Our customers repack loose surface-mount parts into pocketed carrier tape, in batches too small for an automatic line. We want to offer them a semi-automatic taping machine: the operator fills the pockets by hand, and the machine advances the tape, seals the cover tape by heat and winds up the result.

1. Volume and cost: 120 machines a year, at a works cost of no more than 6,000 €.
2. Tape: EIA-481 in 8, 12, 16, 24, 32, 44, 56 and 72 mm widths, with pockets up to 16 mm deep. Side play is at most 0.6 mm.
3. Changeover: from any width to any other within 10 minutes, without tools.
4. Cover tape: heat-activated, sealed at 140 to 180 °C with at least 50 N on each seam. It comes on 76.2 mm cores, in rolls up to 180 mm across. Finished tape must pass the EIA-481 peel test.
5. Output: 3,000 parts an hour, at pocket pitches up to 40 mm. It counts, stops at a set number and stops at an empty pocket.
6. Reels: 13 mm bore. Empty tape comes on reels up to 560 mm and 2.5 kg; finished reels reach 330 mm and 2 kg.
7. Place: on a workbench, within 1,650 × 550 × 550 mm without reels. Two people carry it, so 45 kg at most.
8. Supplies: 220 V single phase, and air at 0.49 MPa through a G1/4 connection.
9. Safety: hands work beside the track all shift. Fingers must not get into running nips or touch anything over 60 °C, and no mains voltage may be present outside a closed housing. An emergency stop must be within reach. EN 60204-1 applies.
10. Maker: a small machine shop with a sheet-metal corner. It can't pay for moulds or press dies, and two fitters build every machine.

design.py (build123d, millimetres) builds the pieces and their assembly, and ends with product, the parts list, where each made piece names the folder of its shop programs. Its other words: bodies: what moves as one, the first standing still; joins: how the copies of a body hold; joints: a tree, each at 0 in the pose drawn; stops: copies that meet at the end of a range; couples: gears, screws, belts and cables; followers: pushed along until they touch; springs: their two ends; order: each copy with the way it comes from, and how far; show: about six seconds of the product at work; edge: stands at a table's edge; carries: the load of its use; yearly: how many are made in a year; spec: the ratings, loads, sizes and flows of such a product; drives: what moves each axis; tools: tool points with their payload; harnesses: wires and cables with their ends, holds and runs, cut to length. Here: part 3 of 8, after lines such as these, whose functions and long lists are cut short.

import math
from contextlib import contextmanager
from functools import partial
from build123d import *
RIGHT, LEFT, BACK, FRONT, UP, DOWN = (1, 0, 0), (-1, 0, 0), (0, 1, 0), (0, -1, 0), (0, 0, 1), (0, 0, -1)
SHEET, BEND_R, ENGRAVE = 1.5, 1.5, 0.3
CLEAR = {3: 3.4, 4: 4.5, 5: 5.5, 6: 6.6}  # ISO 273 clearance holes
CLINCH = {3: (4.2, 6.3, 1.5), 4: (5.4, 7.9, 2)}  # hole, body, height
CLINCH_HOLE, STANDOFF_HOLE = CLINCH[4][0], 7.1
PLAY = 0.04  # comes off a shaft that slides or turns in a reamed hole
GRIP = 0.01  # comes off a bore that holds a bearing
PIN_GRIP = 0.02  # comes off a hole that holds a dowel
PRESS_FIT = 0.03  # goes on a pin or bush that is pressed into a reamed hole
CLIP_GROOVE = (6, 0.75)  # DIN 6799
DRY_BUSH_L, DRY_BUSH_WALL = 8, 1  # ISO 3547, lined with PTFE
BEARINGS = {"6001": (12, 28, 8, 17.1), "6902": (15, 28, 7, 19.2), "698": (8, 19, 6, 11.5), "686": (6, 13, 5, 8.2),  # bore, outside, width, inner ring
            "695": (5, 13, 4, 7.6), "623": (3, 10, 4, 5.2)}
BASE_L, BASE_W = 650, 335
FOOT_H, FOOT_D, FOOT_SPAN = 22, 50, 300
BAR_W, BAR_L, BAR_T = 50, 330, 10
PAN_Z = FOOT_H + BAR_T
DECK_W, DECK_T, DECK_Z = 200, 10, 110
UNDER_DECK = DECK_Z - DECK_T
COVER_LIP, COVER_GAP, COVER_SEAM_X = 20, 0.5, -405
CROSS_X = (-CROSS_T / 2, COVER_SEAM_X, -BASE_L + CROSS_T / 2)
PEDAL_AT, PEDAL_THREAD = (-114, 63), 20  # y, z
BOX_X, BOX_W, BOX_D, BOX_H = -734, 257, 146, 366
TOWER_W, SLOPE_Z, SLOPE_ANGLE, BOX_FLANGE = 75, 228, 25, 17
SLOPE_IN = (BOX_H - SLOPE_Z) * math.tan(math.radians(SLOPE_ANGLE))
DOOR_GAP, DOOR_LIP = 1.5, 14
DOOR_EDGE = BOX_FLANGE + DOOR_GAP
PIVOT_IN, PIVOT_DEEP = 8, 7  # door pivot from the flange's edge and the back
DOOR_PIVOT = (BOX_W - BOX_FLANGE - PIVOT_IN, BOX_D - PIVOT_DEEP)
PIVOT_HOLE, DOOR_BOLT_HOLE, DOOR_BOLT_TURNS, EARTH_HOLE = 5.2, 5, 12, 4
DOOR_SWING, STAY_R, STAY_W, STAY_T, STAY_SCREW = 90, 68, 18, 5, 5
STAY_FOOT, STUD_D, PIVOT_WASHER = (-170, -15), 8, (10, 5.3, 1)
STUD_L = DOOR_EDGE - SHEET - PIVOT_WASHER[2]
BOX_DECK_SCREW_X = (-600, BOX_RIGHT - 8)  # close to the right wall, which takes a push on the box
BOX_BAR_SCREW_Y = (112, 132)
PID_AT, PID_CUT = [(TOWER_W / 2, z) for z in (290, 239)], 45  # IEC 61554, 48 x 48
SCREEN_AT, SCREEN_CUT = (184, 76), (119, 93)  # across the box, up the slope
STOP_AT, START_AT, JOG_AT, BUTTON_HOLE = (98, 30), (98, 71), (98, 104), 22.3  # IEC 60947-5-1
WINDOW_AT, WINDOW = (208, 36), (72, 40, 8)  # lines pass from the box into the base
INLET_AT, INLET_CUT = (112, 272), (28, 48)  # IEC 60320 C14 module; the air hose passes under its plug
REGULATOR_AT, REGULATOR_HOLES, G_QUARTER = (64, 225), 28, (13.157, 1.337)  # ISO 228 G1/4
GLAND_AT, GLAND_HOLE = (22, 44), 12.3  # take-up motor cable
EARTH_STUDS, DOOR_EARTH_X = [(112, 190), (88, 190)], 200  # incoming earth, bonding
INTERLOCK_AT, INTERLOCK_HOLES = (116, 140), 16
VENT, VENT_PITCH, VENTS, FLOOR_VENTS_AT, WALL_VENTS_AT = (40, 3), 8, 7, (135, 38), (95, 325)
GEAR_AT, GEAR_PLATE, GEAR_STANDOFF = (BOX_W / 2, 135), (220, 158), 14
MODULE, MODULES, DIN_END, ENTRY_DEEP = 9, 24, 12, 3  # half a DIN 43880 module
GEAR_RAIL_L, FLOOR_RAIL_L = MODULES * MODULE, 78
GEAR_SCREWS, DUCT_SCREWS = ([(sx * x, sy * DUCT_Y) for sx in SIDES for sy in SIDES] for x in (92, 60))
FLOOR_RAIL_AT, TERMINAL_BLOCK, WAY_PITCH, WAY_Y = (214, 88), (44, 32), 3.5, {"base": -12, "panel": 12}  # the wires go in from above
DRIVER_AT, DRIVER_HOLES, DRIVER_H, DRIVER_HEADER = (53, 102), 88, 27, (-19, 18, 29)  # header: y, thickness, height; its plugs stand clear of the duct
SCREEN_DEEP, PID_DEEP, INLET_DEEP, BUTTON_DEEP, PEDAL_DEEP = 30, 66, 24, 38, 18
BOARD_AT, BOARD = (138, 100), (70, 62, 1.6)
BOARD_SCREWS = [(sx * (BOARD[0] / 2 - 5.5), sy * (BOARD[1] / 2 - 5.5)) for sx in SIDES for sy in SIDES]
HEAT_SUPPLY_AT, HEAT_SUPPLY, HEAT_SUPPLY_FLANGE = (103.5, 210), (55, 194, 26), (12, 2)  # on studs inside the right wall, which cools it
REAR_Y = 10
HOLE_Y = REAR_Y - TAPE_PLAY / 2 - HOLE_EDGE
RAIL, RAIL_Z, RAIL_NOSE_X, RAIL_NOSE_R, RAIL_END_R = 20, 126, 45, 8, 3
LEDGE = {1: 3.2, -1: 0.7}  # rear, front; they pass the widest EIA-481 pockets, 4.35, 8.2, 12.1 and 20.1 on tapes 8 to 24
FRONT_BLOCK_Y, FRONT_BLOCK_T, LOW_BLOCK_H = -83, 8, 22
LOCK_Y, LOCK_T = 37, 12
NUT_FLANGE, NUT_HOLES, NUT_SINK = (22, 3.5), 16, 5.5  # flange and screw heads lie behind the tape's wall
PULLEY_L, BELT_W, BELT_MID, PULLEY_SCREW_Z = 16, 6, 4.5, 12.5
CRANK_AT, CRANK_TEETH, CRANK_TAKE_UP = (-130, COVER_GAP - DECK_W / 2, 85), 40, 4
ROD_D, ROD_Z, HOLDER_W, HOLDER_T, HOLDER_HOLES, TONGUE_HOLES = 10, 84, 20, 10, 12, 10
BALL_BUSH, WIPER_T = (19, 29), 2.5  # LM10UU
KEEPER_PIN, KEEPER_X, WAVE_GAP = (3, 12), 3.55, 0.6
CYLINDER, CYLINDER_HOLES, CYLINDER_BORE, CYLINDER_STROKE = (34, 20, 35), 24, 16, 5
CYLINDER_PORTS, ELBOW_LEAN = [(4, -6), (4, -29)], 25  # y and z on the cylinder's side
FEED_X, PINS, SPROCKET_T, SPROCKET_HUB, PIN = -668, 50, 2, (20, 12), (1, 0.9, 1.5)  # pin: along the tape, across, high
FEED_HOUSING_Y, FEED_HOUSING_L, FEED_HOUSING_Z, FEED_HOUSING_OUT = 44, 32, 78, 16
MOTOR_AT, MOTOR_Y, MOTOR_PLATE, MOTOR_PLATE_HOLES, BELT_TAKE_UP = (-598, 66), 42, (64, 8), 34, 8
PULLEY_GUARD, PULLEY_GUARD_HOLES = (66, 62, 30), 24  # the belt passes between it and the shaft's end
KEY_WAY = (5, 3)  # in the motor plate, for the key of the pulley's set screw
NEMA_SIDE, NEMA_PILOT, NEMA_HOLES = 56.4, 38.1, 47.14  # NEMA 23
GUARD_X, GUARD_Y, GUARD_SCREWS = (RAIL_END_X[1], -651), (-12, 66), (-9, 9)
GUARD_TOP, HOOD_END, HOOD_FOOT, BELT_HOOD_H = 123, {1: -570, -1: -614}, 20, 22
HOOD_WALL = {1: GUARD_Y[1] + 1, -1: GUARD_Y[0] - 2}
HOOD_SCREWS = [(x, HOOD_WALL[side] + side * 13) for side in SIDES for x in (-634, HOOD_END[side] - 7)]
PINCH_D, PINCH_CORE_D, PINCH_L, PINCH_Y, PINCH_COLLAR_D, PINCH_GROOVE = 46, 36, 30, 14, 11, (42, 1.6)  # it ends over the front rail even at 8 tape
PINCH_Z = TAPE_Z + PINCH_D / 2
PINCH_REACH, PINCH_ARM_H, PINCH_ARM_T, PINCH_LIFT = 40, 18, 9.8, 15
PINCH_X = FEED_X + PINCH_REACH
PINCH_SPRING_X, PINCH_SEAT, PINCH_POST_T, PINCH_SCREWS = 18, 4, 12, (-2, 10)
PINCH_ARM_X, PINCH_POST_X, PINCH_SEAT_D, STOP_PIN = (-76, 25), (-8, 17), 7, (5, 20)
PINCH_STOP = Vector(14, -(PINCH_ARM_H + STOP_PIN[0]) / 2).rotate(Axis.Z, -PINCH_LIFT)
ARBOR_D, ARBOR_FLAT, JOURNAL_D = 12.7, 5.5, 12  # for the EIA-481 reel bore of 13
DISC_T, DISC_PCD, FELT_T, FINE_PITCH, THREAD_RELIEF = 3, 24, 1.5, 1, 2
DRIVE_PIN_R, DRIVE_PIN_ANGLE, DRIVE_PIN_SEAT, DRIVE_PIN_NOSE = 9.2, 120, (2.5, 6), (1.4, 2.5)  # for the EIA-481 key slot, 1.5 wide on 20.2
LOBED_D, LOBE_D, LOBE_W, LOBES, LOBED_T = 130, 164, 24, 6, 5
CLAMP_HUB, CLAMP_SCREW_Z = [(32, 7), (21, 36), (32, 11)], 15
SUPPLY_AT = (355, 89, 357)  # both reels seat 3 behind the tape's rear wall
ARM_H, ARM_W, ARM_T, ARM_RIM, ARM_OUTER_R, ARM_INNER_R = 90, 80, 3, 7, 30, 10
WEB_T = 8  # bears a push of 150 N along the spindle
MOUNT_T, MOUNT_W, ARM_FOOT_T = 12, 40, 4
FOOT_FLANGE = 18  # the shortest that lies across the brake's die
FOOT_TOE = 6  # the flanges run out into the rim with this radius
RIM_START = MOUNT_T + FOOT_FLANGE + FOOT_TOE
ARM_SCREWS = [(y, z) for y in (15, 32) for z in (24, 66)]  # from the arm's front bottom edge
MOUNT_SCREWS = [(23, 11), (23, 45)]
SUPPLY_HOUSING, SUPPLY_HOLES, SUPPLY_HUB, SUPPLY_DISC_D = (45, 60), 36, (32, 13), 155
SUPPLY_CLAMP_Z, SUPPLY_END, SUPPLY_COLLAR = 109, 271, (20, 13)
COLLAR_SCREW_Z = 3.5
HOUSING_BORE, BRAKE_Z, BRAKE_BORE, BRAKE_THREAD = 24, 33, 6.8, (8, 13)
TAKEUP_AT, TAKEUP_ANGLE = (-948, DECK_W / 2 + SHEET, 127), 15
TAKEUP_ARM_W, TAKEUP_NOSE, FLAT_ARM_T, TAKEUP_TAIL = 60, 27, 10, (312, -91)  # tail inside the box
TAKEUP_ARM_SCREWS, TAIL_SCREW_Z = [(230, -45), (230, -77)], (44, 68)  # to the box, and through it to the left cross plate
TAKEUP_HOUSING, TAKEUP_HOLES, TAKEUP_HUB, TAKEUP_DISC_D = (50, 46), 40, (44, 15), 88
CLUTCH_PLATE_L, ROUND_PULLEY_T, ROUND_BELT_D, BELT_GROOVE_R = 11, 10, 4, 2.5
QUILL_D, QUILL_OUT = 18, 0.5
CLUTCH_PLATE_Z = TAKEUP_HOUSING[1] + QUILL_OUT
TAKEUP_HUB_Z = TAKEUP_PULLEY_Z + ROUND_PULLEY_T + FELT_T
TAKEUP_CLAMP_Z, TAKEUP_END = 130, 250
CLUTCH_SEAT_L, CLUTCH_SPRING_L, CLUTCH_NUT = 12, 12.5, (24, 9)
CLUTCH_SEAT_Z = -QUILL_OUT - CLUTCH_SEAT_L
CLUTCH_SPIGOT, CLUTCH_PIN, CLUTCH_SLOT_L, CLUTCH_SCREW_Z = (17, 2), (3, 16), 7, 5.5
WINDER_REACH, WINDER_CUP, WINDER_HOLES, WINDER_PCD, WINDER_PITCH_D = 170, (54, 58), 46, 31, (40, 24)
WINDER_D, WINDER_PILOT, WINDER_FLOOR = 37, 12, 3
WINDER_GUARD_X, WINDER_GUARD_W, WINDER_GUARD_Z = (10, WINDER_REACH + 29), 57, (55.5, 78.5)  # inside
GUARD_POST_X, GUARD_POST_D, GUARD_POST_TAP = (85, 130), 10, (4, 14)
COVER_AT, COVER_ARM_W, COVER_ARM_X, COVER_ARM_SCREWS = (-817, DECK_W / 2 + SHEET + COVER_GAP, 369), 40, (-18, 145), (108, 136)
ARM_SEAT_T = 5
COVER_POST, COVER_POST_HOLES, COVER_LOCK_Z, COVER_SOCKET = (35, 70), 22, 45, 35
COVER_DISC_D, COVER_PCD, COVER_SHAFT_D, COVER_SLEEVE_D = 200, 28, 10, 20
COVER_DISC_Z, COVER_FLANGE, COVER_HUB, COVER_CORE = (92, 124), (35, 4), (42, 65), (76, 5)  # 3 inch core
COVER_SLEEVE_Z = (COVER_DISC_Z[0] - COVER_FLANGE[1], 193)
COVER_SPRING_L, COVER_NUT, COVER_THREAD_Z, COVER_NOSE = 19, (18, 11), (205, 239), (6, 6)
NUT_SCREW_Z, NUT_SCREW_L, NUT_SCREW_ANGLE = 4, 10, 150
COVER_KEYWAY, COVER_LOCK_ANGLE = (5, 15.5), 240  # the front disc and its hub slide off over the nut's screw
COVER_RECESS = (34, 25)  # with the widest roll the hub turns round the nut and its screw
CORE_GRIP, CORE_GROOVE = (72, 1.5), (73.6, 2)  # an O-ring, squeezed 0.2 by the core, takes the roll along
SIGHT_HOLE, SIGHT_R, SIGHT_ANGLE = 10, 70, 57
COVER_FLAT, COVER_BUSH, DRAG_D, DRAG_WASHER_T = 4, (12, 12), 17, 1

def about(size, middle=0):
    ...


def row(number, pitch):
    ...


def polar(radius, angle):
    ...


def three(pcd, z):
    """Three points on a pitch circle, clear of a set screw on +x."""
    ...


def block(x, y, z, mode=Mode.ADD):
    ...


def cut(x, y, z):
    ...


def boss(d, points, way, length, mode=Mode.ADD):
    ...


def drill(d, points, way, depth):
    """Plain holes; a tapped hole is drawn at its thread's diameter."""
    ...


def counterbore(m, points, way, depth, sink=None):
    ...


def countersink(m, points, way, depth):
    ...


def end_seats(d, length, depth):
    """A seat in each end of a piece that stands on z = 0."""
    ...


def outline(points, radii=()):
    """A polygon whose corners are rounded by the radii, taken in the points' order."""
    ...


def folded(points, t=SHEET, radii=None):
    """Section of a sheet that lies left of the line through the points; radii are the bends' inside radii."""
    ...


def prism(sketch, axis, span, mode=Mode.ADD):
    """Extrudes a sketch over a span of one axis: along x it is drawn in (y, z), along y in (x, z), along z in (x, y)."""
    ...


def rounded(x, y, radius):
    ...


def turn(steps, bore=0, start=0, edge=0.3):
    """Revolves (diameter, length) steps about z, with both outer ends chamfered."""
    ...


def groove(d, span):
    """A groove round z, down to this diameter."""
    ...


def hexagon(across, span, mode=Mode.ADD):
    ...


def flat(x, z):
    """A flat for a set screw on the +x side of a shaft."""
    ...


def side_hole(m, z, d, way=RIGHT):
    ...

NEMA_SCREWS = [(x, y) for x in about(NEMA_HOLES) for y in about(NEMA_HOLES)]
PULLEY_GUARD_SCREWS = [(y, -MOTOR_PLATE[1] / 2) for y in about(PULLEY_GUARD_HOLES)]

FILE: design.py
def make_motor_plate():
    (w, t), top = MOTOR_PLATE, UNDER_DECK - MOTOR_AT[1]
    with BuildPart() as piece:
        block(about(w), (top - w, top), (-t, 0))
        drill(NEMA_PILOT + 0.1, [(0, 0, 0)], DOWN, t)
        drill(4, [(*p, 0) for p in NEMA_SCREWS], DOWN, t)
        cut((0, w / 2), about(KEY_WAY[0]), (-t, KEY_WAY[1] - t))
        drill(4, [(x, top, -t / 2) for x in about(MOTOR_PLATE_HOLES)], FRONT, 10)
        drill(3, [(w / 2, *p) for p in PULLEY_GUARD_SCREWS], LEFT, 8)
    return piece.part


def make_pulley_guard():
    """Shuts the motor's pulley off from the deck's window. Origin as the motor plate's."""
    (length, high, deep), edge = PULLEY_GUARD, MOTOR_PLATE[0] / 2
    with BuildPart() as piece:
        prism(folded([(edge, 2), (edge, -deep), (edge - length, -deep)]), "y", about(high, UNDER_DECK - MOTOR_AT[1] - edge))
        drill(CLEAR[3], [(edge, *p) for p in PULLEY_GUARD_SCREWS], RIGHT, SHEET)
        drill(KEY_WAY[0], [(edge, 0, KEY_WAY[1] / 2 - MOTOR_PLATE[1])], RIGHT, SHEET)
    return piece.part


def make_sprocket_guard():
    """A tray under the sprocket; x and y are the machine's."""
    (left, right), (front, back), high = GUARD_X, GUARD_Y, GUARD_TOP - FEED_HOUSING_Z + SHEET
    relief = SHEET + BEND_R + 0.5
    with BuildPart() as piece:
        prism(folded([(front, high), (front, 0), (back, 0), (back, high)]), "x", (left + relief, right))
        prism(folded([(left, high), (left, 0), (right, 0)]), "y", (front + relief, back - relief))
        drill(CLEAR[4], [(FEED_X + x, FEED_HOUSING_Y - FEED_HOUSING_L / 2, 0) for x in GUARD_SCREWS], UP, SHEET)
    return piece.part


def hood(side, edge, high):
    """Stands on the deck and reaches over the sprocket guard as far as y = edge; x and y are the machine's."""
    wall, zone, left, right = HOOD_WALL[side], SHEET + BEND_R, GUARD_X[0], HOOD_END[side]
    prism(folded([(edge, high), (wall, high), (wall, 0), (wall + side * HOOD_FOOT, 0)][::side]), "x", (left, right))
    prism(folded([(left, high), (right + zone, high), (right + zone, 1)]), "y", (edge, wall - side * 2))
    cut((left, -BASE_L), about(BASE_W), (0, zone + 1))
    drill(CLEAR[4], [(*p, 0) for p in HOOD_SCREWS], UP, SHEET)


def make_belt_hood():
    edge = FEED_HOUSING_Y + 3
    with BuildPart() as piece:
        hood(1, edge, BELT_HOOD_H)
        block((GUARD_X[0], PINCH_X - 9), (REAR_Y + RAIL + 0.5, edge), (BELT_HOOD_H, BELT_HOOD_H + SHEET))
    return piece.part


def make_sprocket_hood():
    """Lies under the deepest pockets and under the front rail."""
    with BuildPart() as piece:
        hood(-1, REAR_Y - LEDGE[1], GUARD_TOP + COVER_GAP - DECK_Z)
        prism(rounded(about(10, FEED_X), (HOLE_Y - SPROCKET_T - SPROCKET_HUB[1], REAR_Y), 1), "z", (0, RAIL), Mode.SUBTRACT)  # clears the hub
    return piece.part


def make_pinch_post():
    """Origin on the pivot, at the rear rail's back."""
    with BuildPart() as piece:
        prism(rounded(PINCH_POST_X, (RAIL_Z - PINCH_Z, PINCH_ARM_H / 2), 2), "z", (-PINCH_POST_T, 0))
        drill(5, [(0, 0, 0)], DOWN, PINCH_POST_T)
        drill(STOP_PIN[0] - PIN_GRIP, [PINCH_STOP], DOWN, PINCH_POST_T)
        counterbore(4, [(x, RAIL_Z + RAIL / 2 - PINCH_Z, -PINCH_POST_T) for x in PINCH_SCREWS], UP, PINCH_POST_T)
    return piece.part


def make_pinch_arm():
    """Origin on the pivot; the long end is the finger lift."""
    with BuildPart() as piece:
        prism(rounded(PINCH_ARM_X, about(PINCH_ARM_H), 3), "z", (0, PINCH_ARM_T))
        drill(6, [(0, 0, 0)], UP, PINCH_ARM_T)
        drill(8, [(-PINCH_REACH, 0, 0)], UP, PINCH_ARM_T)
        drill(PINCH_SEAT_D, [(PINCH_SPRING_X, -PINCH_ARM_H / 2, PINCH_ARM_T / 2)], BACK, PINCH_SEAT)
    return piece.part


PINCH_ARM_Y = REAR_Y + RAIL - 0.1
PINCH_START = PINCH_ARM_Y - PINCH_Y


def make_pinch_axle():
    with BuildPart() as piece:
        turn([(8 + PRESS_FIT, PINCH_ARM_T), (PINCH_COLLAR_D, PINCH_START - PINCH_ARM_T), (8, PINCH_L), CLIP_GROOVE, (8, 1.5)])
    return piece.part


def make_pinch_core():
    _, d, width, _ = BEARINGS["698"]
    with BuildPart() as piece:
        turn([(PINCH_CORE_D, PINCH_L)], d - 3)
        end_seats(d - GRIP, PINCH_L, width)
    return piece.part


def make_pinch_tyre():
    groove = about(PINCH_GROOVE[1], PINCH_Y - HOLE_Y)  # the pins run in it
    with BuildPart() as piece:
        turn([(PINCH_D, groove[0]), PINCH_GROOVE, (PINCH_D, PINCH_L - groove[1])], PINCH_CORE_D, edge=0.5)
    return piece.part

# ======================================================================== supply arm; x and z are the machine's, y = 0 is the web's front
ARM_TOP, ARM_X = PAN_Z + ARM_H, about(ARM_W, SUPPLY_AT[0])
ARM_SEAM_Z = ARM_TOP + ARM_INNER_R + 1


def make_arm_mount():
    with BuildPart() as piece:
        block((0, MOUNT_T), (0, MOUNT_W), (-BAR_T, ARM_H))
        counterbore(6, [(MOUNT_T, *p) for p in MOUNT_SCREWS], LEFT, MOUNT_T)
        drill(6, [(0, *p) for p in ARM_SCREWS], RIGHT, MOUNT_T)
    return piece.part


def make_arm_foot():
    toe, rim = FOOT_FLANGE + FOOT_TOE, WEB_T + ARM_RIM
    with BuildPart() as piece:
        prism(folded([(toe, ARM_H), (0, ARM_H), (0, 0), (toe, 0)], ARM_FOOT_T, [ARM_FOOT_T] * 2), "y", (WEB_T, MOUNT_W))
        prism(rounded((FOOT_FLANGE, 2 * toe), (rim, 2 * MOUNT_W), FOOT_TOE), "z", (0, ARM_H), Mode.SUBTRACT)
        drill(CLEAR[6], [(0, *p) for p in ARM_SCREWS], RIGHT, ARM_FOOT_T)
    return piece.part


def make_arm_web():
    with BuildPart() as piece:
        prism(outline([(MOUNT_T, PAN_Z), (ARM_X[1], PAN_Z), (ARM_X[1], ARM_SEAM_Z), (ARM_X[0], ARM_SEAM_Z), (ARM_X[0], ARM_TOP), (MOUNT_T, ARM_TOP)],
                      [0, ARM_OUTER_R, 0, 0, ARM_INNER_R]), "y", (0, WEB_T))
    return piece.part


def make_arm_upright():
    """Origin on the spindle."""
    with BuildPart() as piece:
        block(about(ARM_W), (0, WEB_T), (ARM_SEAM_Z - SUPPLY_AT[2], 0))
        boss(ARM_W, [(0, 0, 0)], BACK, WEB_T)
        drill(SUPPLY_COLLAR[0] + 3, [(0, 0, 0)], BACK, WEB_T)
        drill(CLEAR[4], [(x, 0, 0) for x in about(SUPPLY_HOLES)], BACK, WEB_T)
    return piece.part


def make_arm_rim():
    """One flat bar bent round the webs."""
    x, _, z = SUPPLY_AT
    span = (WEB_T, WEB_T + ARM_RIM)
    with BuildPart() as piece:
        boss(ARM_W, [(x, WEB_T, z)], BACK, ARM_RIM)
        drill(ARM_W - 2 * ARM_T, [(x, WEB_T, z)], BACK, ARM_RIM)
        cut(ARM_X, span, (0, z))
        prism(folded([(RIM_START, PAN_Z), (ARM_X[1], PAN_Z), (ARM_X[1], z)], ARM_T, [ARM_OUTER_R - ARM_T]), "y", span)
        prism(folded([(ARM_X[0], z), (ARM_X[0], ARM_TOP), (RIM_START, ARM_TOP)], ARM_T, [ARM_INNER_R]), "y", span)
    return piece.part


# ======================================================================== spindles
def spindle_housing(size, holes, bore, bearing_size):
    _, d, width, _ = BEARINGS[bearing_size]
    turn([size], bore, edge=0.5)
    end_seats(d - GRIP, size[1], width)
    drill(HOUSING_BORE, [(0, 0, 0), (0, 0, size[1] - width - 1)], UP, width + 1)  # only the outer rings bear on the shoulders
    drill(4, [(x, 0, 0) for x in about(holes)], UP, 13)


def make_supply_housing():
    with BuildPart() as piece:
        spindle_housing(SUPPLY_HOUSING, SUPPLY_HOLES, JOURNAL_D + 1, "6001")
        side_hole(BRAKE_BORE, BRAKE_Z, SUPPLY_HOUSING[0], BACK)  # brake plug and spring
        drill(BRAKE_THREAD[0], [(0, SUPPLY_HOUSING[0] / 2, BRAKE_Z)], FRONT, BRAKE_THREAD[1])
    return piece.part


def make_takeup_housing():
    with BuildPart() as piece:
        spindle_housing(TAKEUP_HOUSING, TAKEUP_HOLES, HOUSING_BORE, "6902")
    return piece.part


def spindle(start, journals, end):
    shoulder = start + sum(length for _, length in journals)
    turn([*journals, (ARBOR_D - PLAY, end - shoulder)], start=start, edge=1)
    flat(ARBOR_FLAT, (shoulder + 2, end))


TAKEUP_START = CLUTCH_SEAT_Z - CLUTCH_SPRING_L - CLUTCH_NUT[1]
TAKEUP_THREAD_END = CLUTCH_SEAT_Z - CLUTCH_SPIGOT[1] - THREAD_RELIEF
CLUTCH_PIN_Z = CLUTCH_PLATE_Z + CLUTCH_SLOT_L / 2 + 1


def make_supply_spindle():
    with BuildPart() as piece:
        spindle(-SUPPLY_COLLAR[1], [(JOURNAL_D, SUPPLY_COLLAR[1] + SUPPLY_HOUSING[1])], SUPPLY_END)
    return piece.part


def make_takeup_spindle():
    """M12 x 1 at its rear end. It slides in its quill, so that it follows the felts' wear."""
    with BuildPart() as piece:
        spindle(TAKEUP_START, [(JOURNAL_D, TAKEUP_THREAD_END - TAKEUP_START), (JOURNAL_D - PLAY, TAKEUP_HUB_Z - TAKEUP_THREAD_END)], TAKEUP_END)
        groove(JOURNAL_D - 1.5 * FINE_PITCH, (TAKEUP_THREAD_END, TAKEUP_THREAD_END + THREAD_RELIEF))
        drill(CLUTCH_PIN[0] - PIN_GRIP, [(JOURNAL_D, 0, CLUTCH_PIN_Z)], LEFT, 2 * JOURNAL_D)
    return piece.part


def make_spindle_collar():
    d, length = SUPPLY_COLLAR
    with BuildPart() as piece:
        turn([(d, length - 1), (16, 1)], JOURNAL_D)
        side_hole(4, COLLAR_SCREW_Z, d)
    return piece.part


DRIVE_PIN_AT = polar(DRIVE_PIN_R, DRIVE_PIN_ANGLE)


def make_drive_pin():
    """Origin on the hub's face. It passes through the disc, and its nose enters the reel's key slot."""
    d, seat = DRIVE_PIN_SEAT
    with BuildPart() as piece:
        turn([(d + PIN_GRIP, seat + DISC_T), DRIVE_PIN_NOSE], start=-seat, edge=0.2)
    return piece.part


def reel_hub(steps):
    d, length = steps[-1][0], sum(step[1] for step in steps)
    with BuildPart() as piece:
        turn(steps, ARBOR_D)
        drill(3, three(DISC_PCD, length), DOWN, 8)
        drill(DRIVE_PIN_SEAT[0], [(*DRIVE_PIN_AT, length)], DOWN, DRIVE_PIN_SEAT[1] + 2)
        side_hole(5, length / 2, d)
    return piece.part


def make_supply_hub():
    return reel_hub([(16, 1), (SUPPLY_HUB[0], SUPPLY_HUB[1] - 1)])


def make_takeup_hub():
    return reel_hub([TAKEUP_HUB])


def disc(d, bore, pcd):
    turn([(d, DISC_T)], bore + 0.3, edge=0)
    countersink(3, three(pcd, DISC_T), DOWN, DISC_T)


def reel_disc(d):
    with BuildPart() as piece:
        disc(d, ARBOR_D, DISC_PCD)
        drill(CLEAR[3], [(*DRIVE_PIN_AT, 0)], UP, DISC_T)
    return piece.part


def make_supply_disc():
    return reel_disc(SUPPLY_DISC_D)


def make_takeup_disc():
    return reel_disc(TAKEUP_DISC_D)


def cover_keyway(length):
    cut((0, COVER_KEYWAY[1]), about(COVER_KEYWAY[0]), (0, length))


def make_cover_disc():
    with BuildPart() as piece:
        disc(COVER_DISC_D, COVER_SLEEVE_D, COVER_PCD)
    return piece.part


def make_front_cover_disc():
    with BuildPart() as piece:
        disc(COVER_DISC_D, COVER_SLEEVE_D, COVER_PCD)
        cover_keyway(DISC_T)
        drill(SIGHT_HOLE, [(*polar(SIGHT_R, SIGHT_ANGLE), 0)], UP, DISC_T)  # shows that the roll runs low
    return piece.part


def make_lobed_disc():
    with BuildPart() as piece:
        with BuildSketch() as plan:
            Circle(LOBED_D / 2)
            with PolarLocations(LOBE_D / 4, LOBES, start_angle=30):
                Rectangle(LOBE_D / 2, LOBE_W)
            fillet(plan.vertices(), 2)
        extrude(amount=LOBED_T)
        drill(ARBOR_D + 0.3, [(0, 0, 0)], UP, LOBED_T)
        countersink(3, three(DISC_PCD, 0), UP, LOBED_T)
    return piece.part


def make_clamp_hub():
    with BuildPart() as piece:
        turn(CLAMP_HUB, ARBOR_D, edge=0.5)
        drill(3, three(DISC_PCD, 0), UP, CLAMP_HUB[0][1])
        side_hole(4, CLAMP_SCREW_Z, CLAMP_HUB[1][0])
    return piece.part


def make_takeup_arm():
    """Origin on the spindle, x level, z toward the operator."""
    right, bottom = TAKEUP_TAIL
    through, lean = (-FLAT_ARM_T, 0), Rot(0, 0, -TAKEUP_ANGLE)
    on_arm = lambda x, y: (lean * Pos(x, y, -FLAT_ARM_T)).position
    with BuildPart() as piece:
        prism(lean * rounded((-TAKEUP_NOSE, 2 * right), about(TAKEUP_ARM_W), 5), "z", through)
        block((-right, right), (bottom, right), through, Mode.INTERSECT)
        drill(19, [on_arm(0, 0), on_arm(WINDER_REACH, 0)], UP, FLAT_ARM_T)
        counterbore(4, [on_arm(0, y) for y in about(TAKEUP_HOLES)] + [on_arm(x, 0) for x in about(WINDER_HOLES, WINDER_REACH) + GUARD_POST_X], UP, FLAT_ARM_T)
        drill(6, [(*p, 0) for p in TAKEUP_ARM_SCREWS], DOWN, FLAT_ARM_T)
        drill(CLEAR[5], [(CROSS_X[2] - TAKEUP_AT[0], z - TAKEUP_AT[2], 0) for z in TAIL_SCREW_Z], DOWN, FLAT_ARM_T)
    return piece.part


def make_clutch_plate():
    with BuildPart() as piece:
        turn([(16, CLUTCH_PLATE_L - 2.5), (WINDER_PITCH_D[0], 2.5)], JOURNAL_D + 0.05)
        cut(about(20), about(CLUTCH_PIN[0] + 0.2), (0, CLUTCH_SLOT_L))  # the spindle's pin drives it
    return piece.part


def make_clutch_seat():
    """Leads the spring's force to the quill."""
    with BuildPart() as piece:
        turn([CLUTCH_SPIGOT, (30, 2), (16, CLUTCH_SEAT_L - 2)], JOURNAL_D + 0.05, start=-CLUTCH_SPIGOT[1])
    return piece.part


def make_clutch_quill():
    """Turns in both bearings and carries the sliding spindle. It stands proud of them, and so keeps the clutch's force off the balls"""
    bore, _, width, _ = BEARINGS["6902"]
    journal = (bore, QUILL_OUT + width)
    with BuildPart() as piece:
        turn([journal, (QUILL_D, TAKEUP_HOUSING[1] - 2 * width), journal], JOURNAL_D, start=-QUILL_OUT)
    return piece.part


def make_clutch_nut():
    with BuildPart() as piece:
        turn([CLUTCH_NUT, CLUTCH_SPIGOT], JOURNAL_D, edge=0.8)  # knurled
        side_hole(4, CLUTCH_SCREW_Z, CLUTCH_NUT[0])
    return piece.part


def round_belt_groove(pitch_d):
    with Locations((0, 0, ROUND_PULLEY_T / 2)):
        Torus((pitch_d - ROUND_BELT_D) / 2 + BELT_GROOVE_R, BELT_GROOVE_R, mode=Mode.SUBTRACT)


def make_takeup_pulley():
    with BuildPart() as piece:
        turn([(WINDER_PITCH_D[0] + 1, ROUND_PULLEY_T)], JOURNAL_D + 2 * DRY_BUSH_WALL)
        round_belt_groove(WINDER_PITCH_D[0])
    return piece.part


def make_winder_pulley():
    with BuildPart() as piece:
        turn([(WINDER_PITCH_D[1] + 1, ROUND_PULLEY_T), (15, 8)], 6)
        round_belt_groove(WINDER_PITCH_D[1])
        side_hole(4, ROUND_PULLEY_T + 4, 15)
    return piece.part


def make_winder_cup():
    length = WINDER_CUP[1]
    with BuildPart() as piece:
        turn([WINDER_CUP], WINDER_PILOT + 0.1, edge=0.5)
        drill(WINDER_D + 1, [(0, 0, 0)], UP, length - WINDER_FLOOR)
        drill(4, [(x, 0, 0) for x in about(WINDER_HOLES)], UP, 13)
        countersink(3, three(WINDER_PCD, length), DOWN, WINDER_FLOOR)
    return piece.part


def make_guard_post():
    length, (m, depth) = WINDER_GUARD_Z[0], GUARD_POST_TAP
    with BuildPart() as piece:
        turn([(GUARD_POST_D, length)])
        drill(m, [(0, 0, 0), (0, 0, length - depth)], UP, depth)
    return piece.part


def make_guard_spacer():
    with BuildPart() as piece:
        turn([(GUARD_POST_D, WINDER_GUARD_Z[1] - WINDER_GUARD_Z[0] - SHEET)], CLEAR[4])
    return piece.part


def make_winder_guard_back():
    with BuildPart() as piece:
        prism(rounded((WINDER_GUARD_X[0], WINDER_REACH - 16), about(WINDER_GUARD_W - 1), 2), "z", (0, SHEET))
        drill(WINDER_PITCH_D[0] + 4, [(0, 0, 0)], UP, SHEET)
        drill(WINDER_CUP[0] + 1, [(WINDER_REACH, 0, 0)], UP, SHEET)
        drill(CLEAR[4], [(x, 0, 0) for x in GUARD_POST_X], UP, SHEET)
    return piece.part


def make_winder_guard():
    """Covers the take-up belt; z = 0 is its inside face"""
    (left, right), half, skirt = WINDER_GUARD_X, WINDER_GUARD_W / 2, WINDER_GUARD_Z[0] - WINDER_GUARD_Z[1]
    with BuildPart() as piece:
        prism(folded([(-half, skirt), (-half, 0), (half, 0), (half, skirt)]), "x", (left, right - 2))
        prism(folded([(left, 0), (right, 0), (right, skirt)]), "y", about(WINDER_GUARD_W - 4))
        drill(TAKEUP_HUB[0] + 4, [(0, 0, 0)], UP, SHEET)
        drill(CLEAR[4], [(x, 0, 0) for x in GUARD_POST_X], UP, SHEET)
    return piece.part


def make_cover_arm():
    with BuildPart() as piece:
        block(COVER_ARM_X, about(COVER_ARM_W), (-FLAT_ARM_T, 0))
        chamfer(piece.edges().filter_by(Axis.Z).group_by(Axis.X)[0], 4)
        counterbore(4, [(0, y, -FLAT_ARM_T) for y in about(COVER_POST_HOLES)], UP, FLAT_ARM_T)
        drill(6, [(x, 0, 0) for x in COVER_ARM_SCREWS], DOWN, FLAT_ARM_T)
    return piece.part


def make_cover_post():
    with BuildPart() as piece:
        turn([COVER_POST], edge=0.5)
        drill(COVER_SHAFT_D, [(0, 0, COVER_POST[1])], DOWN, COVER_SOCKET + 2)
        drill(4, [(0, y, 0) for y in about(COVER_POST_HOLES)], UP, 13)
        side_hole(5, COVER_LOCK_Z, COVER_POST[0], BACK)
    return piece.part


def make_cover_shaft():
    """M10 x 1 at its front end, with a flat that keeps the drag washer from turning."""
    start, (low, high) = COVER_POST[1] - COVER_SOCKET, COVER_THREAD_Z
    with BuildPart() as piece:
        turn([(COVER_SHAFT_D - PLAY, low - start), (COVER_SHAFT_D, high - low), COVER_NOSE], start=start, edge=0.5)
        groove(COVER_SHAFT_D - 1.5 * FINE_PITCH, (low - THREAD_RELIEF, low))
        flat(COVER_FLAT, about(10, COVER_LOCK_Z))
        flat(COVER_FLAT, (COVER_SLEEVE_Z[1], high))
    return piece.part


def make_cover_collar():
    with BuildPart() as piece:
        turn([(16, COVER_SLEEVE_Z[0] - FELT_T - COVER_POST[1])], COVER_SHAFT_D)
    return piece.part


def make_drag_washer():
    with BuildPart() as piece:
        turn([(DRAG_D, DRAG_WASHER_T)], COVER_SHAFT_D + 0.3, edge=0)
        block((COVER_FLAT + 0.15, COVER_SHAFT_D / 2 + 1), about(8), (0, DRAG_WASHER_T))
    return piece.part


COVER_BUSH_Z = (0, COVER_SLEEVE_Z[1] - COVER_SLEEVE_Z[0] - COVER_BUSH[1])


def make_cover_sleeve():
    with BuildPart() as piece:
        turn([COVER_FLANGE, (COVER_SLEEVE_D - PLAY, COVER_SLEEVE_Z[1] - COVER_DISC_Z[0])], COVER_SHAFT_D + 0.5)
        end_seats(COVER_BUSH[0], COVER_SLEEVE_Z[1] - COVER_SLEEVE_Z[0], COVER_BUSH[1])
        drill(3, three(COVER_PCD, 0), UP, COVER_FLANGE[1])
    return piece.part


def make_core_ring():
    """Centres the cover tape's 76.2 core."""
    with BuildPart() as piece:
        turn([COVER_CORE], COVER_SLEEVE_D, edge=0.8)
        groove(CORE_GROOVE[0], about(CORE_GROOVE[1], COVER_CORE[1] / 2))
        countersink(3, three(COVER_PCD, COVER_CORE[1]), DOWN, COVER_CORE[1])
    return piece.part


def make_cover_hub():
    with BuildPart() as piece:
        turn([COVER_HUB], COVER_SLEEVE_D, edge=1)
        drill(COVER_RECESS[0], [(0, 0, COVER_HUB[1])], DOWN, COVER_RECESS[1])
        drill(3, three(COVER_PCD, 0), UP, 8)
        with Locations(Rot(0, 0, COVER_LOCK_ANGLE)):
            side_hole(4, CLAMP_SCREW_Z, COVER_HUB[0])
        cover_keyway(COVER_HUB[1])
    return piece.part


def make_tension_nut():
    with BuildPart() as piece:
        turn([COVER_NUT], COVER_SHAFT_D, edge=0.8)  # knurled
        side_hole(4, NUT_SCREW_Z, COVER_NUT[0])
    return piece.part


# ======================================================================== control box
BOX = Pos(BOX_X, DECK_W / 2, PAN_Z)
SLOPE = Pos(0, 0, SLOPE_Z) * Rot(90 - SLOPE_ANGLE, 0, 0)  # x across, y up the panel, z out of it
INSIDE_X = (SHEET, BOX_W - SHEET)
FLOOR_SCREWS = {name: [(x, place[1]) for x in about(span, place[0])] for name, place, span in
                (("rail", FLOOR_RAIL_AT, FLOOR_RAIL_L - 2 * DIN_END), ("driver", DRIVER_AT, DRIVER_HOLES))}
INTERLOCK_SCREWS = [(0, INTERLOCK_AT[0], z) for z in about(INTERLOCK_HOLES, INTERLOCK_AT[1])]
DOOR_EARTH = (DOOR_EARTH_X, DOOR_PIVOT[1] - 1.5, DOOR_EDGE)
STAY_ANGLE = 180 + DOOR_SWING + math.degrees(math.asin((STUD_D + STAY_SCREW) / 2 / STAY_R))
BOX_ARM_SCREWS = [(TAKEUP_AT[0] + x - BOX_X, 0, TAKEUP_AT[2] + z - PAN_Z) for x, z in TAKEUP_ARM_SCREWS]


def mitres():
    """Cuts the rear flanges at 45 degrees, with a square relief in each corner."""
    zone, far, gap = SHEET + BEND_R + 0.1, BOX_FLANGE + 1, 0.3
    for x, sx in ((0, 1), (BOX_W, -1)):
        for z, sz in ((0, 1), (BOX_H, -1)):
            corner = [(0, 0), (far, 0), (far, far + gap), (zone, zone + gap), (0, zone + gap)]
            yield [(x + sx * a, z + sz * b) for a, b in corner], [(x + sx * b, z + sz * a) for a, b in corner], (BOX_D - zone, BOX_D)


def vents(place):
    with BuildSketch() as sketch:
        with Locations(place), GridLocations(VENT_PITCH, 0, VENTS, 1):
            SlotOverall(*VENT, rotation=90)
    return sketch.sketch


def window(grow=0):
    w, h, radius = WINDOW
    return rounded(about(w + 2 * grow, WINDOW_AT[0]), about(h + 2 * grow, WINDOW_AT[1]), radius + grow)


def box_wall(line):
    prism(folded(line), "z", (0, BOX_H))
    for corner, _, span in mitres():
        prism(outline(corner), "y", span, Mode.SUBTRACT)


def box_lid(line):
    prism(folded(line), "x", INSIDE_X)
    for _, corner, span in mitres():
        prism(outline(corner), "y", span, Mode.SUBTRACT)


def make_box_right_wall():
    with BuildPart() as piece:
        box_wall([(BOX_W, 0), (BOX_W, BOX_D), (BOX_W - BOX_FLANGE, BOX_D)])
        prism(outline([(0, SLOPE_Z), (SLOPE_IN, BOX_H), (0, BOX_H)]), "x", (0, BOX_W), Mode.SUBTRACT)
    return piece.part


def make_box_left_wall():
    wall, arm = (0, SHEET), (0, SHEET + FLAT_ARM_T + 2 * COVER_GAP)
    lean = math.radians(TAKEUP_ANGLE)
    with BuildPart() as piece:
        box_wall([(BOX_FLANGE, BOX_D), (0, BOX_D), (0, 0)])
        cut(wall, arm, about(COVER_ARM_W + 2 * COVER_GAP, COVER_AT[2] - PAN_Z))
        cut(wall, arm, about(TAKEUP_ARM_W / math.cos(lean) + 6, TAKEUP_AT[2] - PAN_Z - (BOX_X - TAKEUP_AT[0]) * math.tan(lean)))
        cut(wall, about(INLET_CUT[0], INLET_AT[0]), about(INLET_CUT[1], INLET_AT[1]))
        drill(GLAND_HOLE, [(0, *GLAND_AT)], RIGHT, SHEET)
        drill(EARTH_HOLE, [(0, *p) for p in EARTH_STUDS], RIGHT, SHEET)
        drill(CLEAR[4], INTERLOCK_SCREWS, RIGHT, SHEET)
        prism(vents(WALL_VENTS_AT), "x", wall, Mode.SUBTRACT)
        drill(CLEAR[4], [(0, y, REGULATOR_AT[1]) for y in about(REGULATOR_HOLES, REGULATOR_AT[0])], RIGHT, SHEET)
        drill(DOOR_BOLT_HOLE, [(0, DOOR_PIVOT[1], BOX_H / 2)], RIGHT, SHEET)
    return piece.part


def make_box_top():
    with BuildPart() as piece:
        box_lid([(BOX_D, BOX_H - BOX_FLANGE), (BOX_D, BOX_H), (0, BOX_H)])
        cut((TOWER_W, BOX_W), (0, SLOPE_IN), (SLOPE_Z, BOX_H))
    return piece.part


def make_box_floor():
    with BuildPart() as piece:
        box_lid([(0, 0), (BOX_D, 0), (BOX_D, BOX_FLANGE)])
        drill(CLEAR[5], [(BAR_W / 2 - BASE_L - BOX_X, y - DECK_W / 2, 0) for y in BOX_BAR_SCREW_Y], UP, SHEET)
        drill(CLINCH_HOLE, [(*p, 0) for points in FLOOR_SCREWS.values() for p in points], UP, SHEET)
        drill(STANDOFF_HOLE, [(BOARD_AT[0] + x, BOARD_AT[1] + y, 0) for x, y in BOARD_SCREWS], UP, SHEET)
        prism(vents(FLOOR_VENTS_AT), "z", (0, SHEET), Mode.SUBTRACT)
    return piece.part


def make_box_front():
    top = BOX_H - SHEET
    with BuildPart() as piece:
        block(INSIDE_X, (0, SHEET), (SHEET, SLOPE_Z - 3))
        block((SHEET, TOWER_W - SHEET), (0, SHEET), (SHEET, top))
        prism(folded([((top - SLOPE_Z) * math.tan(math.radians(SLOPE_ANGLE)), top), (0, SLOPE_Z), (0, SHEET)]), "x", (TOWER_W, INSIDE_X[1]))
        for x, z in PID_AT:
            cut(about(PID_CUT, x), (0, SHEET), about(PID_CUT, z))
        prism(window(), "y", (0, SHEET), Mode.SUBTRACT)
        drill(CLEAR[5], [(x - BOX_X, 0, DECK_Z - DECK_T / 2 - PAN_Z) for x in BOX_DECK_SCREW_X], BACK, SHEET)
        drill(CLEAR[5], [(CROSS_X[2] - BOX_X, 0, z - PAN_Z) for z in TAIL_SCREW_Z], BACK, SHEET)
        drill(CLEAR[6], BOX_ARM_SCREWS, BACK, SHEET)
        drill(STANDOFF_HOLE, [(GEAR_AT[0] + x, 0, GEAR_AT[1] + z) for x, z in GEAR_SCREWS], BACK, SHEET)
        with BuildSketch(Plane(SLOPE)):
            with Locations(SCREEN_AT):
                Rectangle(*SCREEN_CUT)
            with Locations(STOP_AT, START_AT, JOG_AT):
                Circle(BUTTON_HOLE / 2)
        extrude(amount=2 * SHEET, both=True, mode=Mode.SUBTRACT)
    return piece.part


def make_box_cheek():
    top = BOX_H - SHEET
    with BuildPart() as piece:
        prism(outline([(0, SLOPE_Z - 3), (SHEET, SLOPE_Z - 3), (SLOPE_IN + 2, top), (0, top)]), "x", (TOWER_W - SHEET, TOWER_W))
    return piece.part


def make_cover_arm_seat():
    """Welded between the left wall and the cheek, it carries the cover arm. Origin as that arm's"""
    left, back = BOX_X - COVER_AT[0], -FLAT_ARM_T - ARM_SEAT_T
    with BuildPart() as piece:
        block((left + SHEET, left + TOWER_W - SHEET), about(COVER_ARM_W), (back, -FLAT_ARM_T))
        drill(CLEAR[6], [(x, 0, back) for x in COVER_ARM_SCREWS], UP, ARM_SEAT_T)
    return piece.part


def make_door():
    left, right, low, high, lip = DOOR_EDGE, BOX_W - DOOR_EDGE, DOOR_EDGE, BOX_H - DOOR_EDGE, BOX_D - DOOR_LIP
    relief = SHEET + BEND_R + 0.1
    with BuildPart() as piece:
        prism(folded([(lip, low), (BOX_D, low), (BOX_D, high), (lip, high)]), "x", (left + relief, right))
        prism(folded([(right, BOX_D), (left, BOX_D), (left, lip)]), "z", (low + relief, high - relief))
        drill(PIVOT_HOLE, [(*DOOR_PIVOT, 0)], UP, BOX_H)
        drill(EARTH_HOLE, [DOOR_EARTH], UP, SHEET)
        drill(DOOR_BOLT_HOLE, [(left, DOOR_PIVOT[1], BOX_H / 2)], RIGHT, SHEET)
    return piece.part


def make_door_stay():
    """Origin on the pivot. Its foot stiffens the door's top lip; with the door open, the screw in its end meets the hinge bar"""
    with BuildPart() as piece:
        with BuildSketch():
            with BuildLine(mode=Mode.PRIVATE):
                arc = CenterArc((0, 0), STAY_R, 180, STAY_ANGLE - 180)
            SlotArc(arc, STAY_W)
        extrude(amount=STAY_T)
        block(STAY_FOOT, (PIVOT_DEEP - DOOR_LIP, STAY_W), (0, STAY_T))
        cut(STAY_FOOT, (PIVOT_DEEP - SHEET - BEND_R, STAY_W), (0, STAY_T))
        drill(STAY_SCREW, [(*polar(STAY_R, STAY_ANGLE), 0)], UP, STAY_T)
    return piece.part


def make_door_stud():
    with BuildPart() as piece:
        turn([(STUD_D, STUD_L)], 4)
    return piece.part


def make_hinge_bar():
    """Origin on the pivot, under the box's top. It takes the door's upper pivot and its stop"""
    with BuildPart() as piece:
        block((-STAY_R - STUD_D, STUD_D), about(STUD_D), (-STUD_L, 0))
        drill(4, [(0, 0, 0)], DOWN, STUD_L)
    return piece.part


GEAR_RAIL_SCREWS = [(x, 0) for x in about(GEAR_RAIL_L - 2 * DIN_END)]
HEAT_SUPPLY_STUDS = [(x, y) for x in about(40) for y in about(HEAT_SUPPLY[1] - HEAT_SUPPLY_FLANGE[0])]
HEAT_SUPPLY_PORTS = {way: {name: (x, way[1] * (HEAT_SUPPLY[1] / 2 - HEAT_SUPPLY_FLANGE[0] - ENTRY_DEEP), 14) for name, x in zip(names, row(len(names), 8))}
                     for way, names in ((FRONT, ("L", "N", "PE")), (BACK, ("+1", "+2", "-1", "-2", "-3")))}  # mains above, 24 V below


def make_gear_plate():
    with BuildPart() as piece:
        prism(rounded(about(GEAR_PLATE[0]), about(GEAR_PLATE[1]), 3), "z", (0, SHEET))
        drill(CLEAR[4], [(*p, 0) for p in GEAR_SCREWS], UP, SHEET)
        drill(CLINCH_HOLE, [(*p, 0) for p in GEAR_RAIL_SCREWS + DUCT_SCREWS], UP, SHEET)
    return piece.part


def make_driver_board():
    """Switches the take-up motor and both valves for the PLC"""
    with BuildPart() as piece:
        block(about(BOARD[0]), about(BOARD[1]), (0, BOARD[2]))
        drill(4.3, [(*p, 0) for p in BOARD_SCREWS], UP, BOARD[2])
    return piece.part


# ======================================================================== bought parts
KEY = {3: 2.5, 4: 3, 5: 4, 6: 5, 8: 6}


def make_cap_screw(m, length):
    with BuildPart() as piece:
        turn([(m, length), ({3: 5.5, 4: 7, 5: 8.5, 6: 10}[m], m)], start=-length, edge=m / 10)
        hexagon(KEY[m], (0.45 * m, m), Mode.SUBTRACT)
    return piece.part


def make_button_screw(m, length):
    radius, high = {3: 5.7, 4: 7.6, 5: 9.5, 6: 10.5}[m] / 2, 0.55 * m
    with BuildPart() as piece:
        with BuildSketch(Plane.XZ):
            with BuildLine():
                Polyline((0.42 * m, high), (0, high), (0, -length), (m / 2, -length), (m / 2, 0), (radius, 0), (radius, 0.08 * m))
                RadiusArc((0.42 * m, high), (radius, 0.08 * m), 1.2 * m)
            make_face()
        revolve(axis=Axis.Z)
        hexagon(0.62 * m, (0.2 * m, high), Mode.SUBTRACT)
    return piece.part


def make_flat_screw(m, length):
    with BuildPart() as piece:
        revolve(Plane.XZ * outline([(0, 0), (0, -length), (m / 2, -length), (m / 2, -0.62 * m), (1.12 * m, 0)]), Axis.Z)
        hexagon(0.65 * m, (-0.45 * m, 0), Mode.SUBTRACT)
    return piece.part


def make_set_screw(m, length):
    with BuildPart() as piece:
        turn([(m, length)], start=-length, edge=m / 10)
        hexagon(m / 2, (-2, 0), Mode.SUBTRACT)
    return piece.part


def make_thumb_screw(m, length):
    with BuildPart() as piece:
        turn([(m, length), (3 * m - 1, m + 1)], start=-length, edge=m / 10)
    return piece.part


def make_shoulder_screw(d, length, m, thread):
    """Origin at the shoulder's end."""
    with BuildPart() as piece:
        turn([(m, thread), (d - PLAY, length), (d + 4, d / 2 + 1.5)], start=-thread)
        hexagon(d / 2, (length + 2, length + d), Mode.SUBTRACT)
    return piece.part


def make_dowel(size, tapped=None):
    with BuildPart() as piece:
        turn([size])
        if tapped:
            drill(tapped[0], [(0, 0, size[1])], DOWN, tapped[1])
    return piece.part


def make_nut(m, across, high):
    with BuildPart() as piece:
        hexagon(across, (0, high))
        drill(m, [(0, 0, 0)], UP, high)
    return piece.part


def make_clinch_nut(m):
    hole, body, high = CLINCH[m]
    with BuildPart() as piece:
        turn([(hole, 0.9), (body, high)], m, start=-0.9, edge=0)
    return piece.part


def make_e_clip():
    with BuildPart() as piece:
        turn([(12, 0.7)], 6, edge=0)
        cut((0, 6), about(5.2), (0, 0.7))
    return piece.part


def make_wave_washer():
    with BuildPart() as piece:
        with BuildSketch(mode=Mode.PRIVATE) as section:
            with BuildLine():
                for z in (-0.1, 0.1):
                    ThreePointArc((-6.1, z), (0, z + WAVE_GAP - 0.05), (6.1, z))
                for x in about(12.2):
                    Line((x, -0.1), (x, 0.1))
            make_face()
        prism(section.sketch, "y", about(13))
        boss(12, [(0, 0, -1)], UP, 2, Mode.INTERSECT)
        drill(6.4, [(0, 0, -1)], UP, 2)
    return piece.part

def make_linear_bearing():
    d, length = BALL_BUSH
    with BuildPart() as piece:
        turn([BALL_BUSH], ROD_D + PLAY)  # its rows of balls run on the rod
        for z in about(20.7, length / 2):
            groove(d - 1, about(1.3, z))
    return piece.part


def make_levelling_foot():
    with BuildPart() as piece:
        revolve(Plane.XZ * outline([(0, 0), (FOOT_D / 2, 0), (FOOT_D / 2, 3), (9, 12), (5, 12), (5, PAN_Z - 0.5), (0, PAN_Z - 0.5)], [0, 0, 3]), Axis.Z)
        hexagon(14, (12, 16))
    return piece.part


PEDAL_CUPS = {name: (x, 0, -PEDAL_DEEP - ENTRY_DEEP) for name, x in zip("12", about(6))}  # for solder


def make_pedal_socket():
    with BuildPart() as piece:
        turn([(14, 6), (PEDAL_THREAD, 12), (27, 3), (24, 14), (15, 4), (19, 7)], start=-PEDAL_DEEP, edge=1)
        boss(2, PEDAL_CUPS.values(), UP, ENTRY_DEEP)
        drill(1.5, [(*polar(12.2, angle), 3) for angle in range(0, 360, 20)], UP, 14)  # flutes of the cap's ring
    return piece.part


WIDTH_SCREW_L = REAR_Y - FRONT_BLOCK_Y
WIDTH_PULLEY_Z = WIDTH_SCREW_L + FRONT_BLOCK_T + 0.5
WIDTH_NOSE_Z = WIDTH_PULLEY_Z + 2 * PULLEY_L + 1.5  # a key reaches the outer pulley's set screw before the plate support
CRANK_PULLEY_Z = WIDTH_NOSE_Z - REAR_Y + CRANK_AT[1]
JOURNAL_FLAT = 2.5


def make_width_screw():
    """Origin at the rear shoulder."""
    tail, nose = LOCK_Y + LOCK_T / 2 - REAR_Y, WIDTH_NOSE_Z
    with BuildPart() as piece:
        turn([(6, tail), (8, WIDTH_SCREW_L), (6, nose - WIDTH_SCREW_L)], start=-tail)
        flat(JOURNAL_FLAT, (WIDTH_PULLEY_Z + 8, nose))
    return piece.part


def make_width_nut():
    with BuildPart() as piece:
        turn([NUT_FLANGE, (10.2, 11.5)], 8.1, start=-NUT_FLANGE[1])
        drill(CLEAR[3], [(*polar(NUT_HOLES / 2, angle), 0) for angle in range(0, 360, 90)], DOWN, NUT_FLANGE[1])
    return piece.part


GT_GROOVE = {2: (1.5, 1.15), 3: (2.3, 1.8)}  # by pitch: twice the depth, width
GT_CORD, GT_BACK = {2: 0.25, 3: 0.38}, {2: 0.8, 3: 1.3}  # the belt's pitch line and back, over the pulley's rim


def pulley_d(pitch, teeth):
    return teeth * pitch / math.pi - 2 * GT_CORD[pitch]


def make_toothed_pulley(pitch, teeth, bore, hub, nose):
    d = pulley_d(pitch, teeth)
    with BuildPart() as piece:
        turn([(d + 4, 1), (d, 7), (d + 4, 1), (hub, PULLEY_L - 9), *([(11, nose)] if nose else [])], bore, edge=0.2)
        with BuildSketch(Plane.XY.offset(1)), PolarLocations(d / 2, teeth):
            SlotOverall(*GT_GROOVE[pitch])
        extrude(amount=7, mode=Mode.SUBTRACT)
        side_hole(4, PULLEY_SCREW_Z, hub)
    return piece.part


def belt_line(wheels, grow=0):
    """The closed line round wheels (x, y, radius), taken counterclockwise; one on the belt's back has a negative radius."""
    runs = []
    for (x1, y1, r1), (x2, y2, r2) in zip(wheels, wheels[1:] + wheels[:1]):
        span = Vector(x2 - x1, y2 - y1)
        out = span.normalized().rotate(Axis.Z, -math.degrees(math.acos((r1 - r2) / span.length)))
        runs.append((Vector(x1, y1) + out * (r1 + grow), Vector(x2, y2) + out * (r2 + grow)))
    with BuildLine(mode=Mode.PRIVATE) as line:
        for (start, end), (onward, _) in zip(runs, runs[1:] + runs[:1]):
            Line(start, end)
            TangentArc(end, onward, tangent=end - start)
    return line.wire()


def make_toothed_belt(pitch, teeth1, teeth2, span, *idlers):
    wheels = [(0, 0, pulley_d(pitch, teeth1) / 2), (span, 0, pulley_d(pitch, teeth2) / 2), *((x, y, -d / 2 - GT_BACK[pitch]) for x, y, d in idlers)]
    with BuildPart() as piece:
        prism(Face(belt_line(wheels, GT_BACK[pitch])), "z", about(BELT_W))
        prism(Face(belt_line(wheels)), "z", about(BELT_W), Mode.SUBTRACT)
    return piece.part


def make_round_belt():
    path = belt_line([(x, 0, d / 2) for x, d in zip((0, WINDER_REACH), WINDER_PITCH_D)])
    with BuildPart() as piece:
        with BuildSketch(Plane(origin=path @ 0, x_dir=UP, z_dir=path % 0)):
            Circle(ROUND_BELT_D / 2)
        sweep(path=path)
    return piece.part


def make_stepper_case():
    """The shaft points to -z from the mounting face."""
    with BuildPart() as piece:
        prism(rounded(about(NEMA_SIDE), about(NEMA_SIDE), 4), "z", (0, 56))
        for x, y in NEMA_SCREWS:
            cut(about(10, x), about(10, y), (5, 56))
        boss(NEMA_PILOT, [(0, 0, 0)], DOWN, 1.6)
        drill(5, [(*p, 0) for p in NEMA_SCREWS], UP, 5)
        drill(6.45, [(0, 0, -1.6)], UP, 42)
    return piece.part


def make_motor_shaft(d, inside, outside):
    with BuildPart() as piece:
        turn([(d, inside + outside)], start=-inside)
        flat(d / 2 - 0.5, (3.5, outside))
    return piece.part


def make_winder_case():
    """The shaft points to +z from the mounting face."""
    with BuildPart() as piece:
        turn([(14, 3), (34, 30), (WINDER_D, 24), (WINDER_PILOT, 3)], start=-57)
        drill(6.1, [(0, 0, 3)], DOWN, 23)
        drill(3, three(WINDER_PCD, 0), DOWN, 6)
    return piece.part


def make_cylinder_body():
    """Hangs from z = 0, the rod points down."""
    w, t, h = CYLINDER
    with BuildPart() as piece:
        prism(rounded(about(w), about(t), 1.5), "z", (-h, 0))
        drill(CYLINDER_BORE, [(0, 0, -11)], DOWN, 8 + CYLINDER_STROKE)
        drill(8, [(0, 0, -h)], UP, h - 11)
        drill(CLEAR[4], [(x, 0, 0) for x in about(CYLINDER_HOLES)], DOWN, h)
        drill(5, [(-w / 2, *p) for p in CYLINDER_PORTS], RIGHT, 4)
        drill(1.5, [(-w / 2, *p) for p in CYLINDER_PORTS], RIGHT, w / 2 - 3)
        for (y, z), way in zip(CYLINDER_PORTS, (DOWN, UP)):
            drill(1.2, [(-4, y, z)], way, 6)
    return piece.part
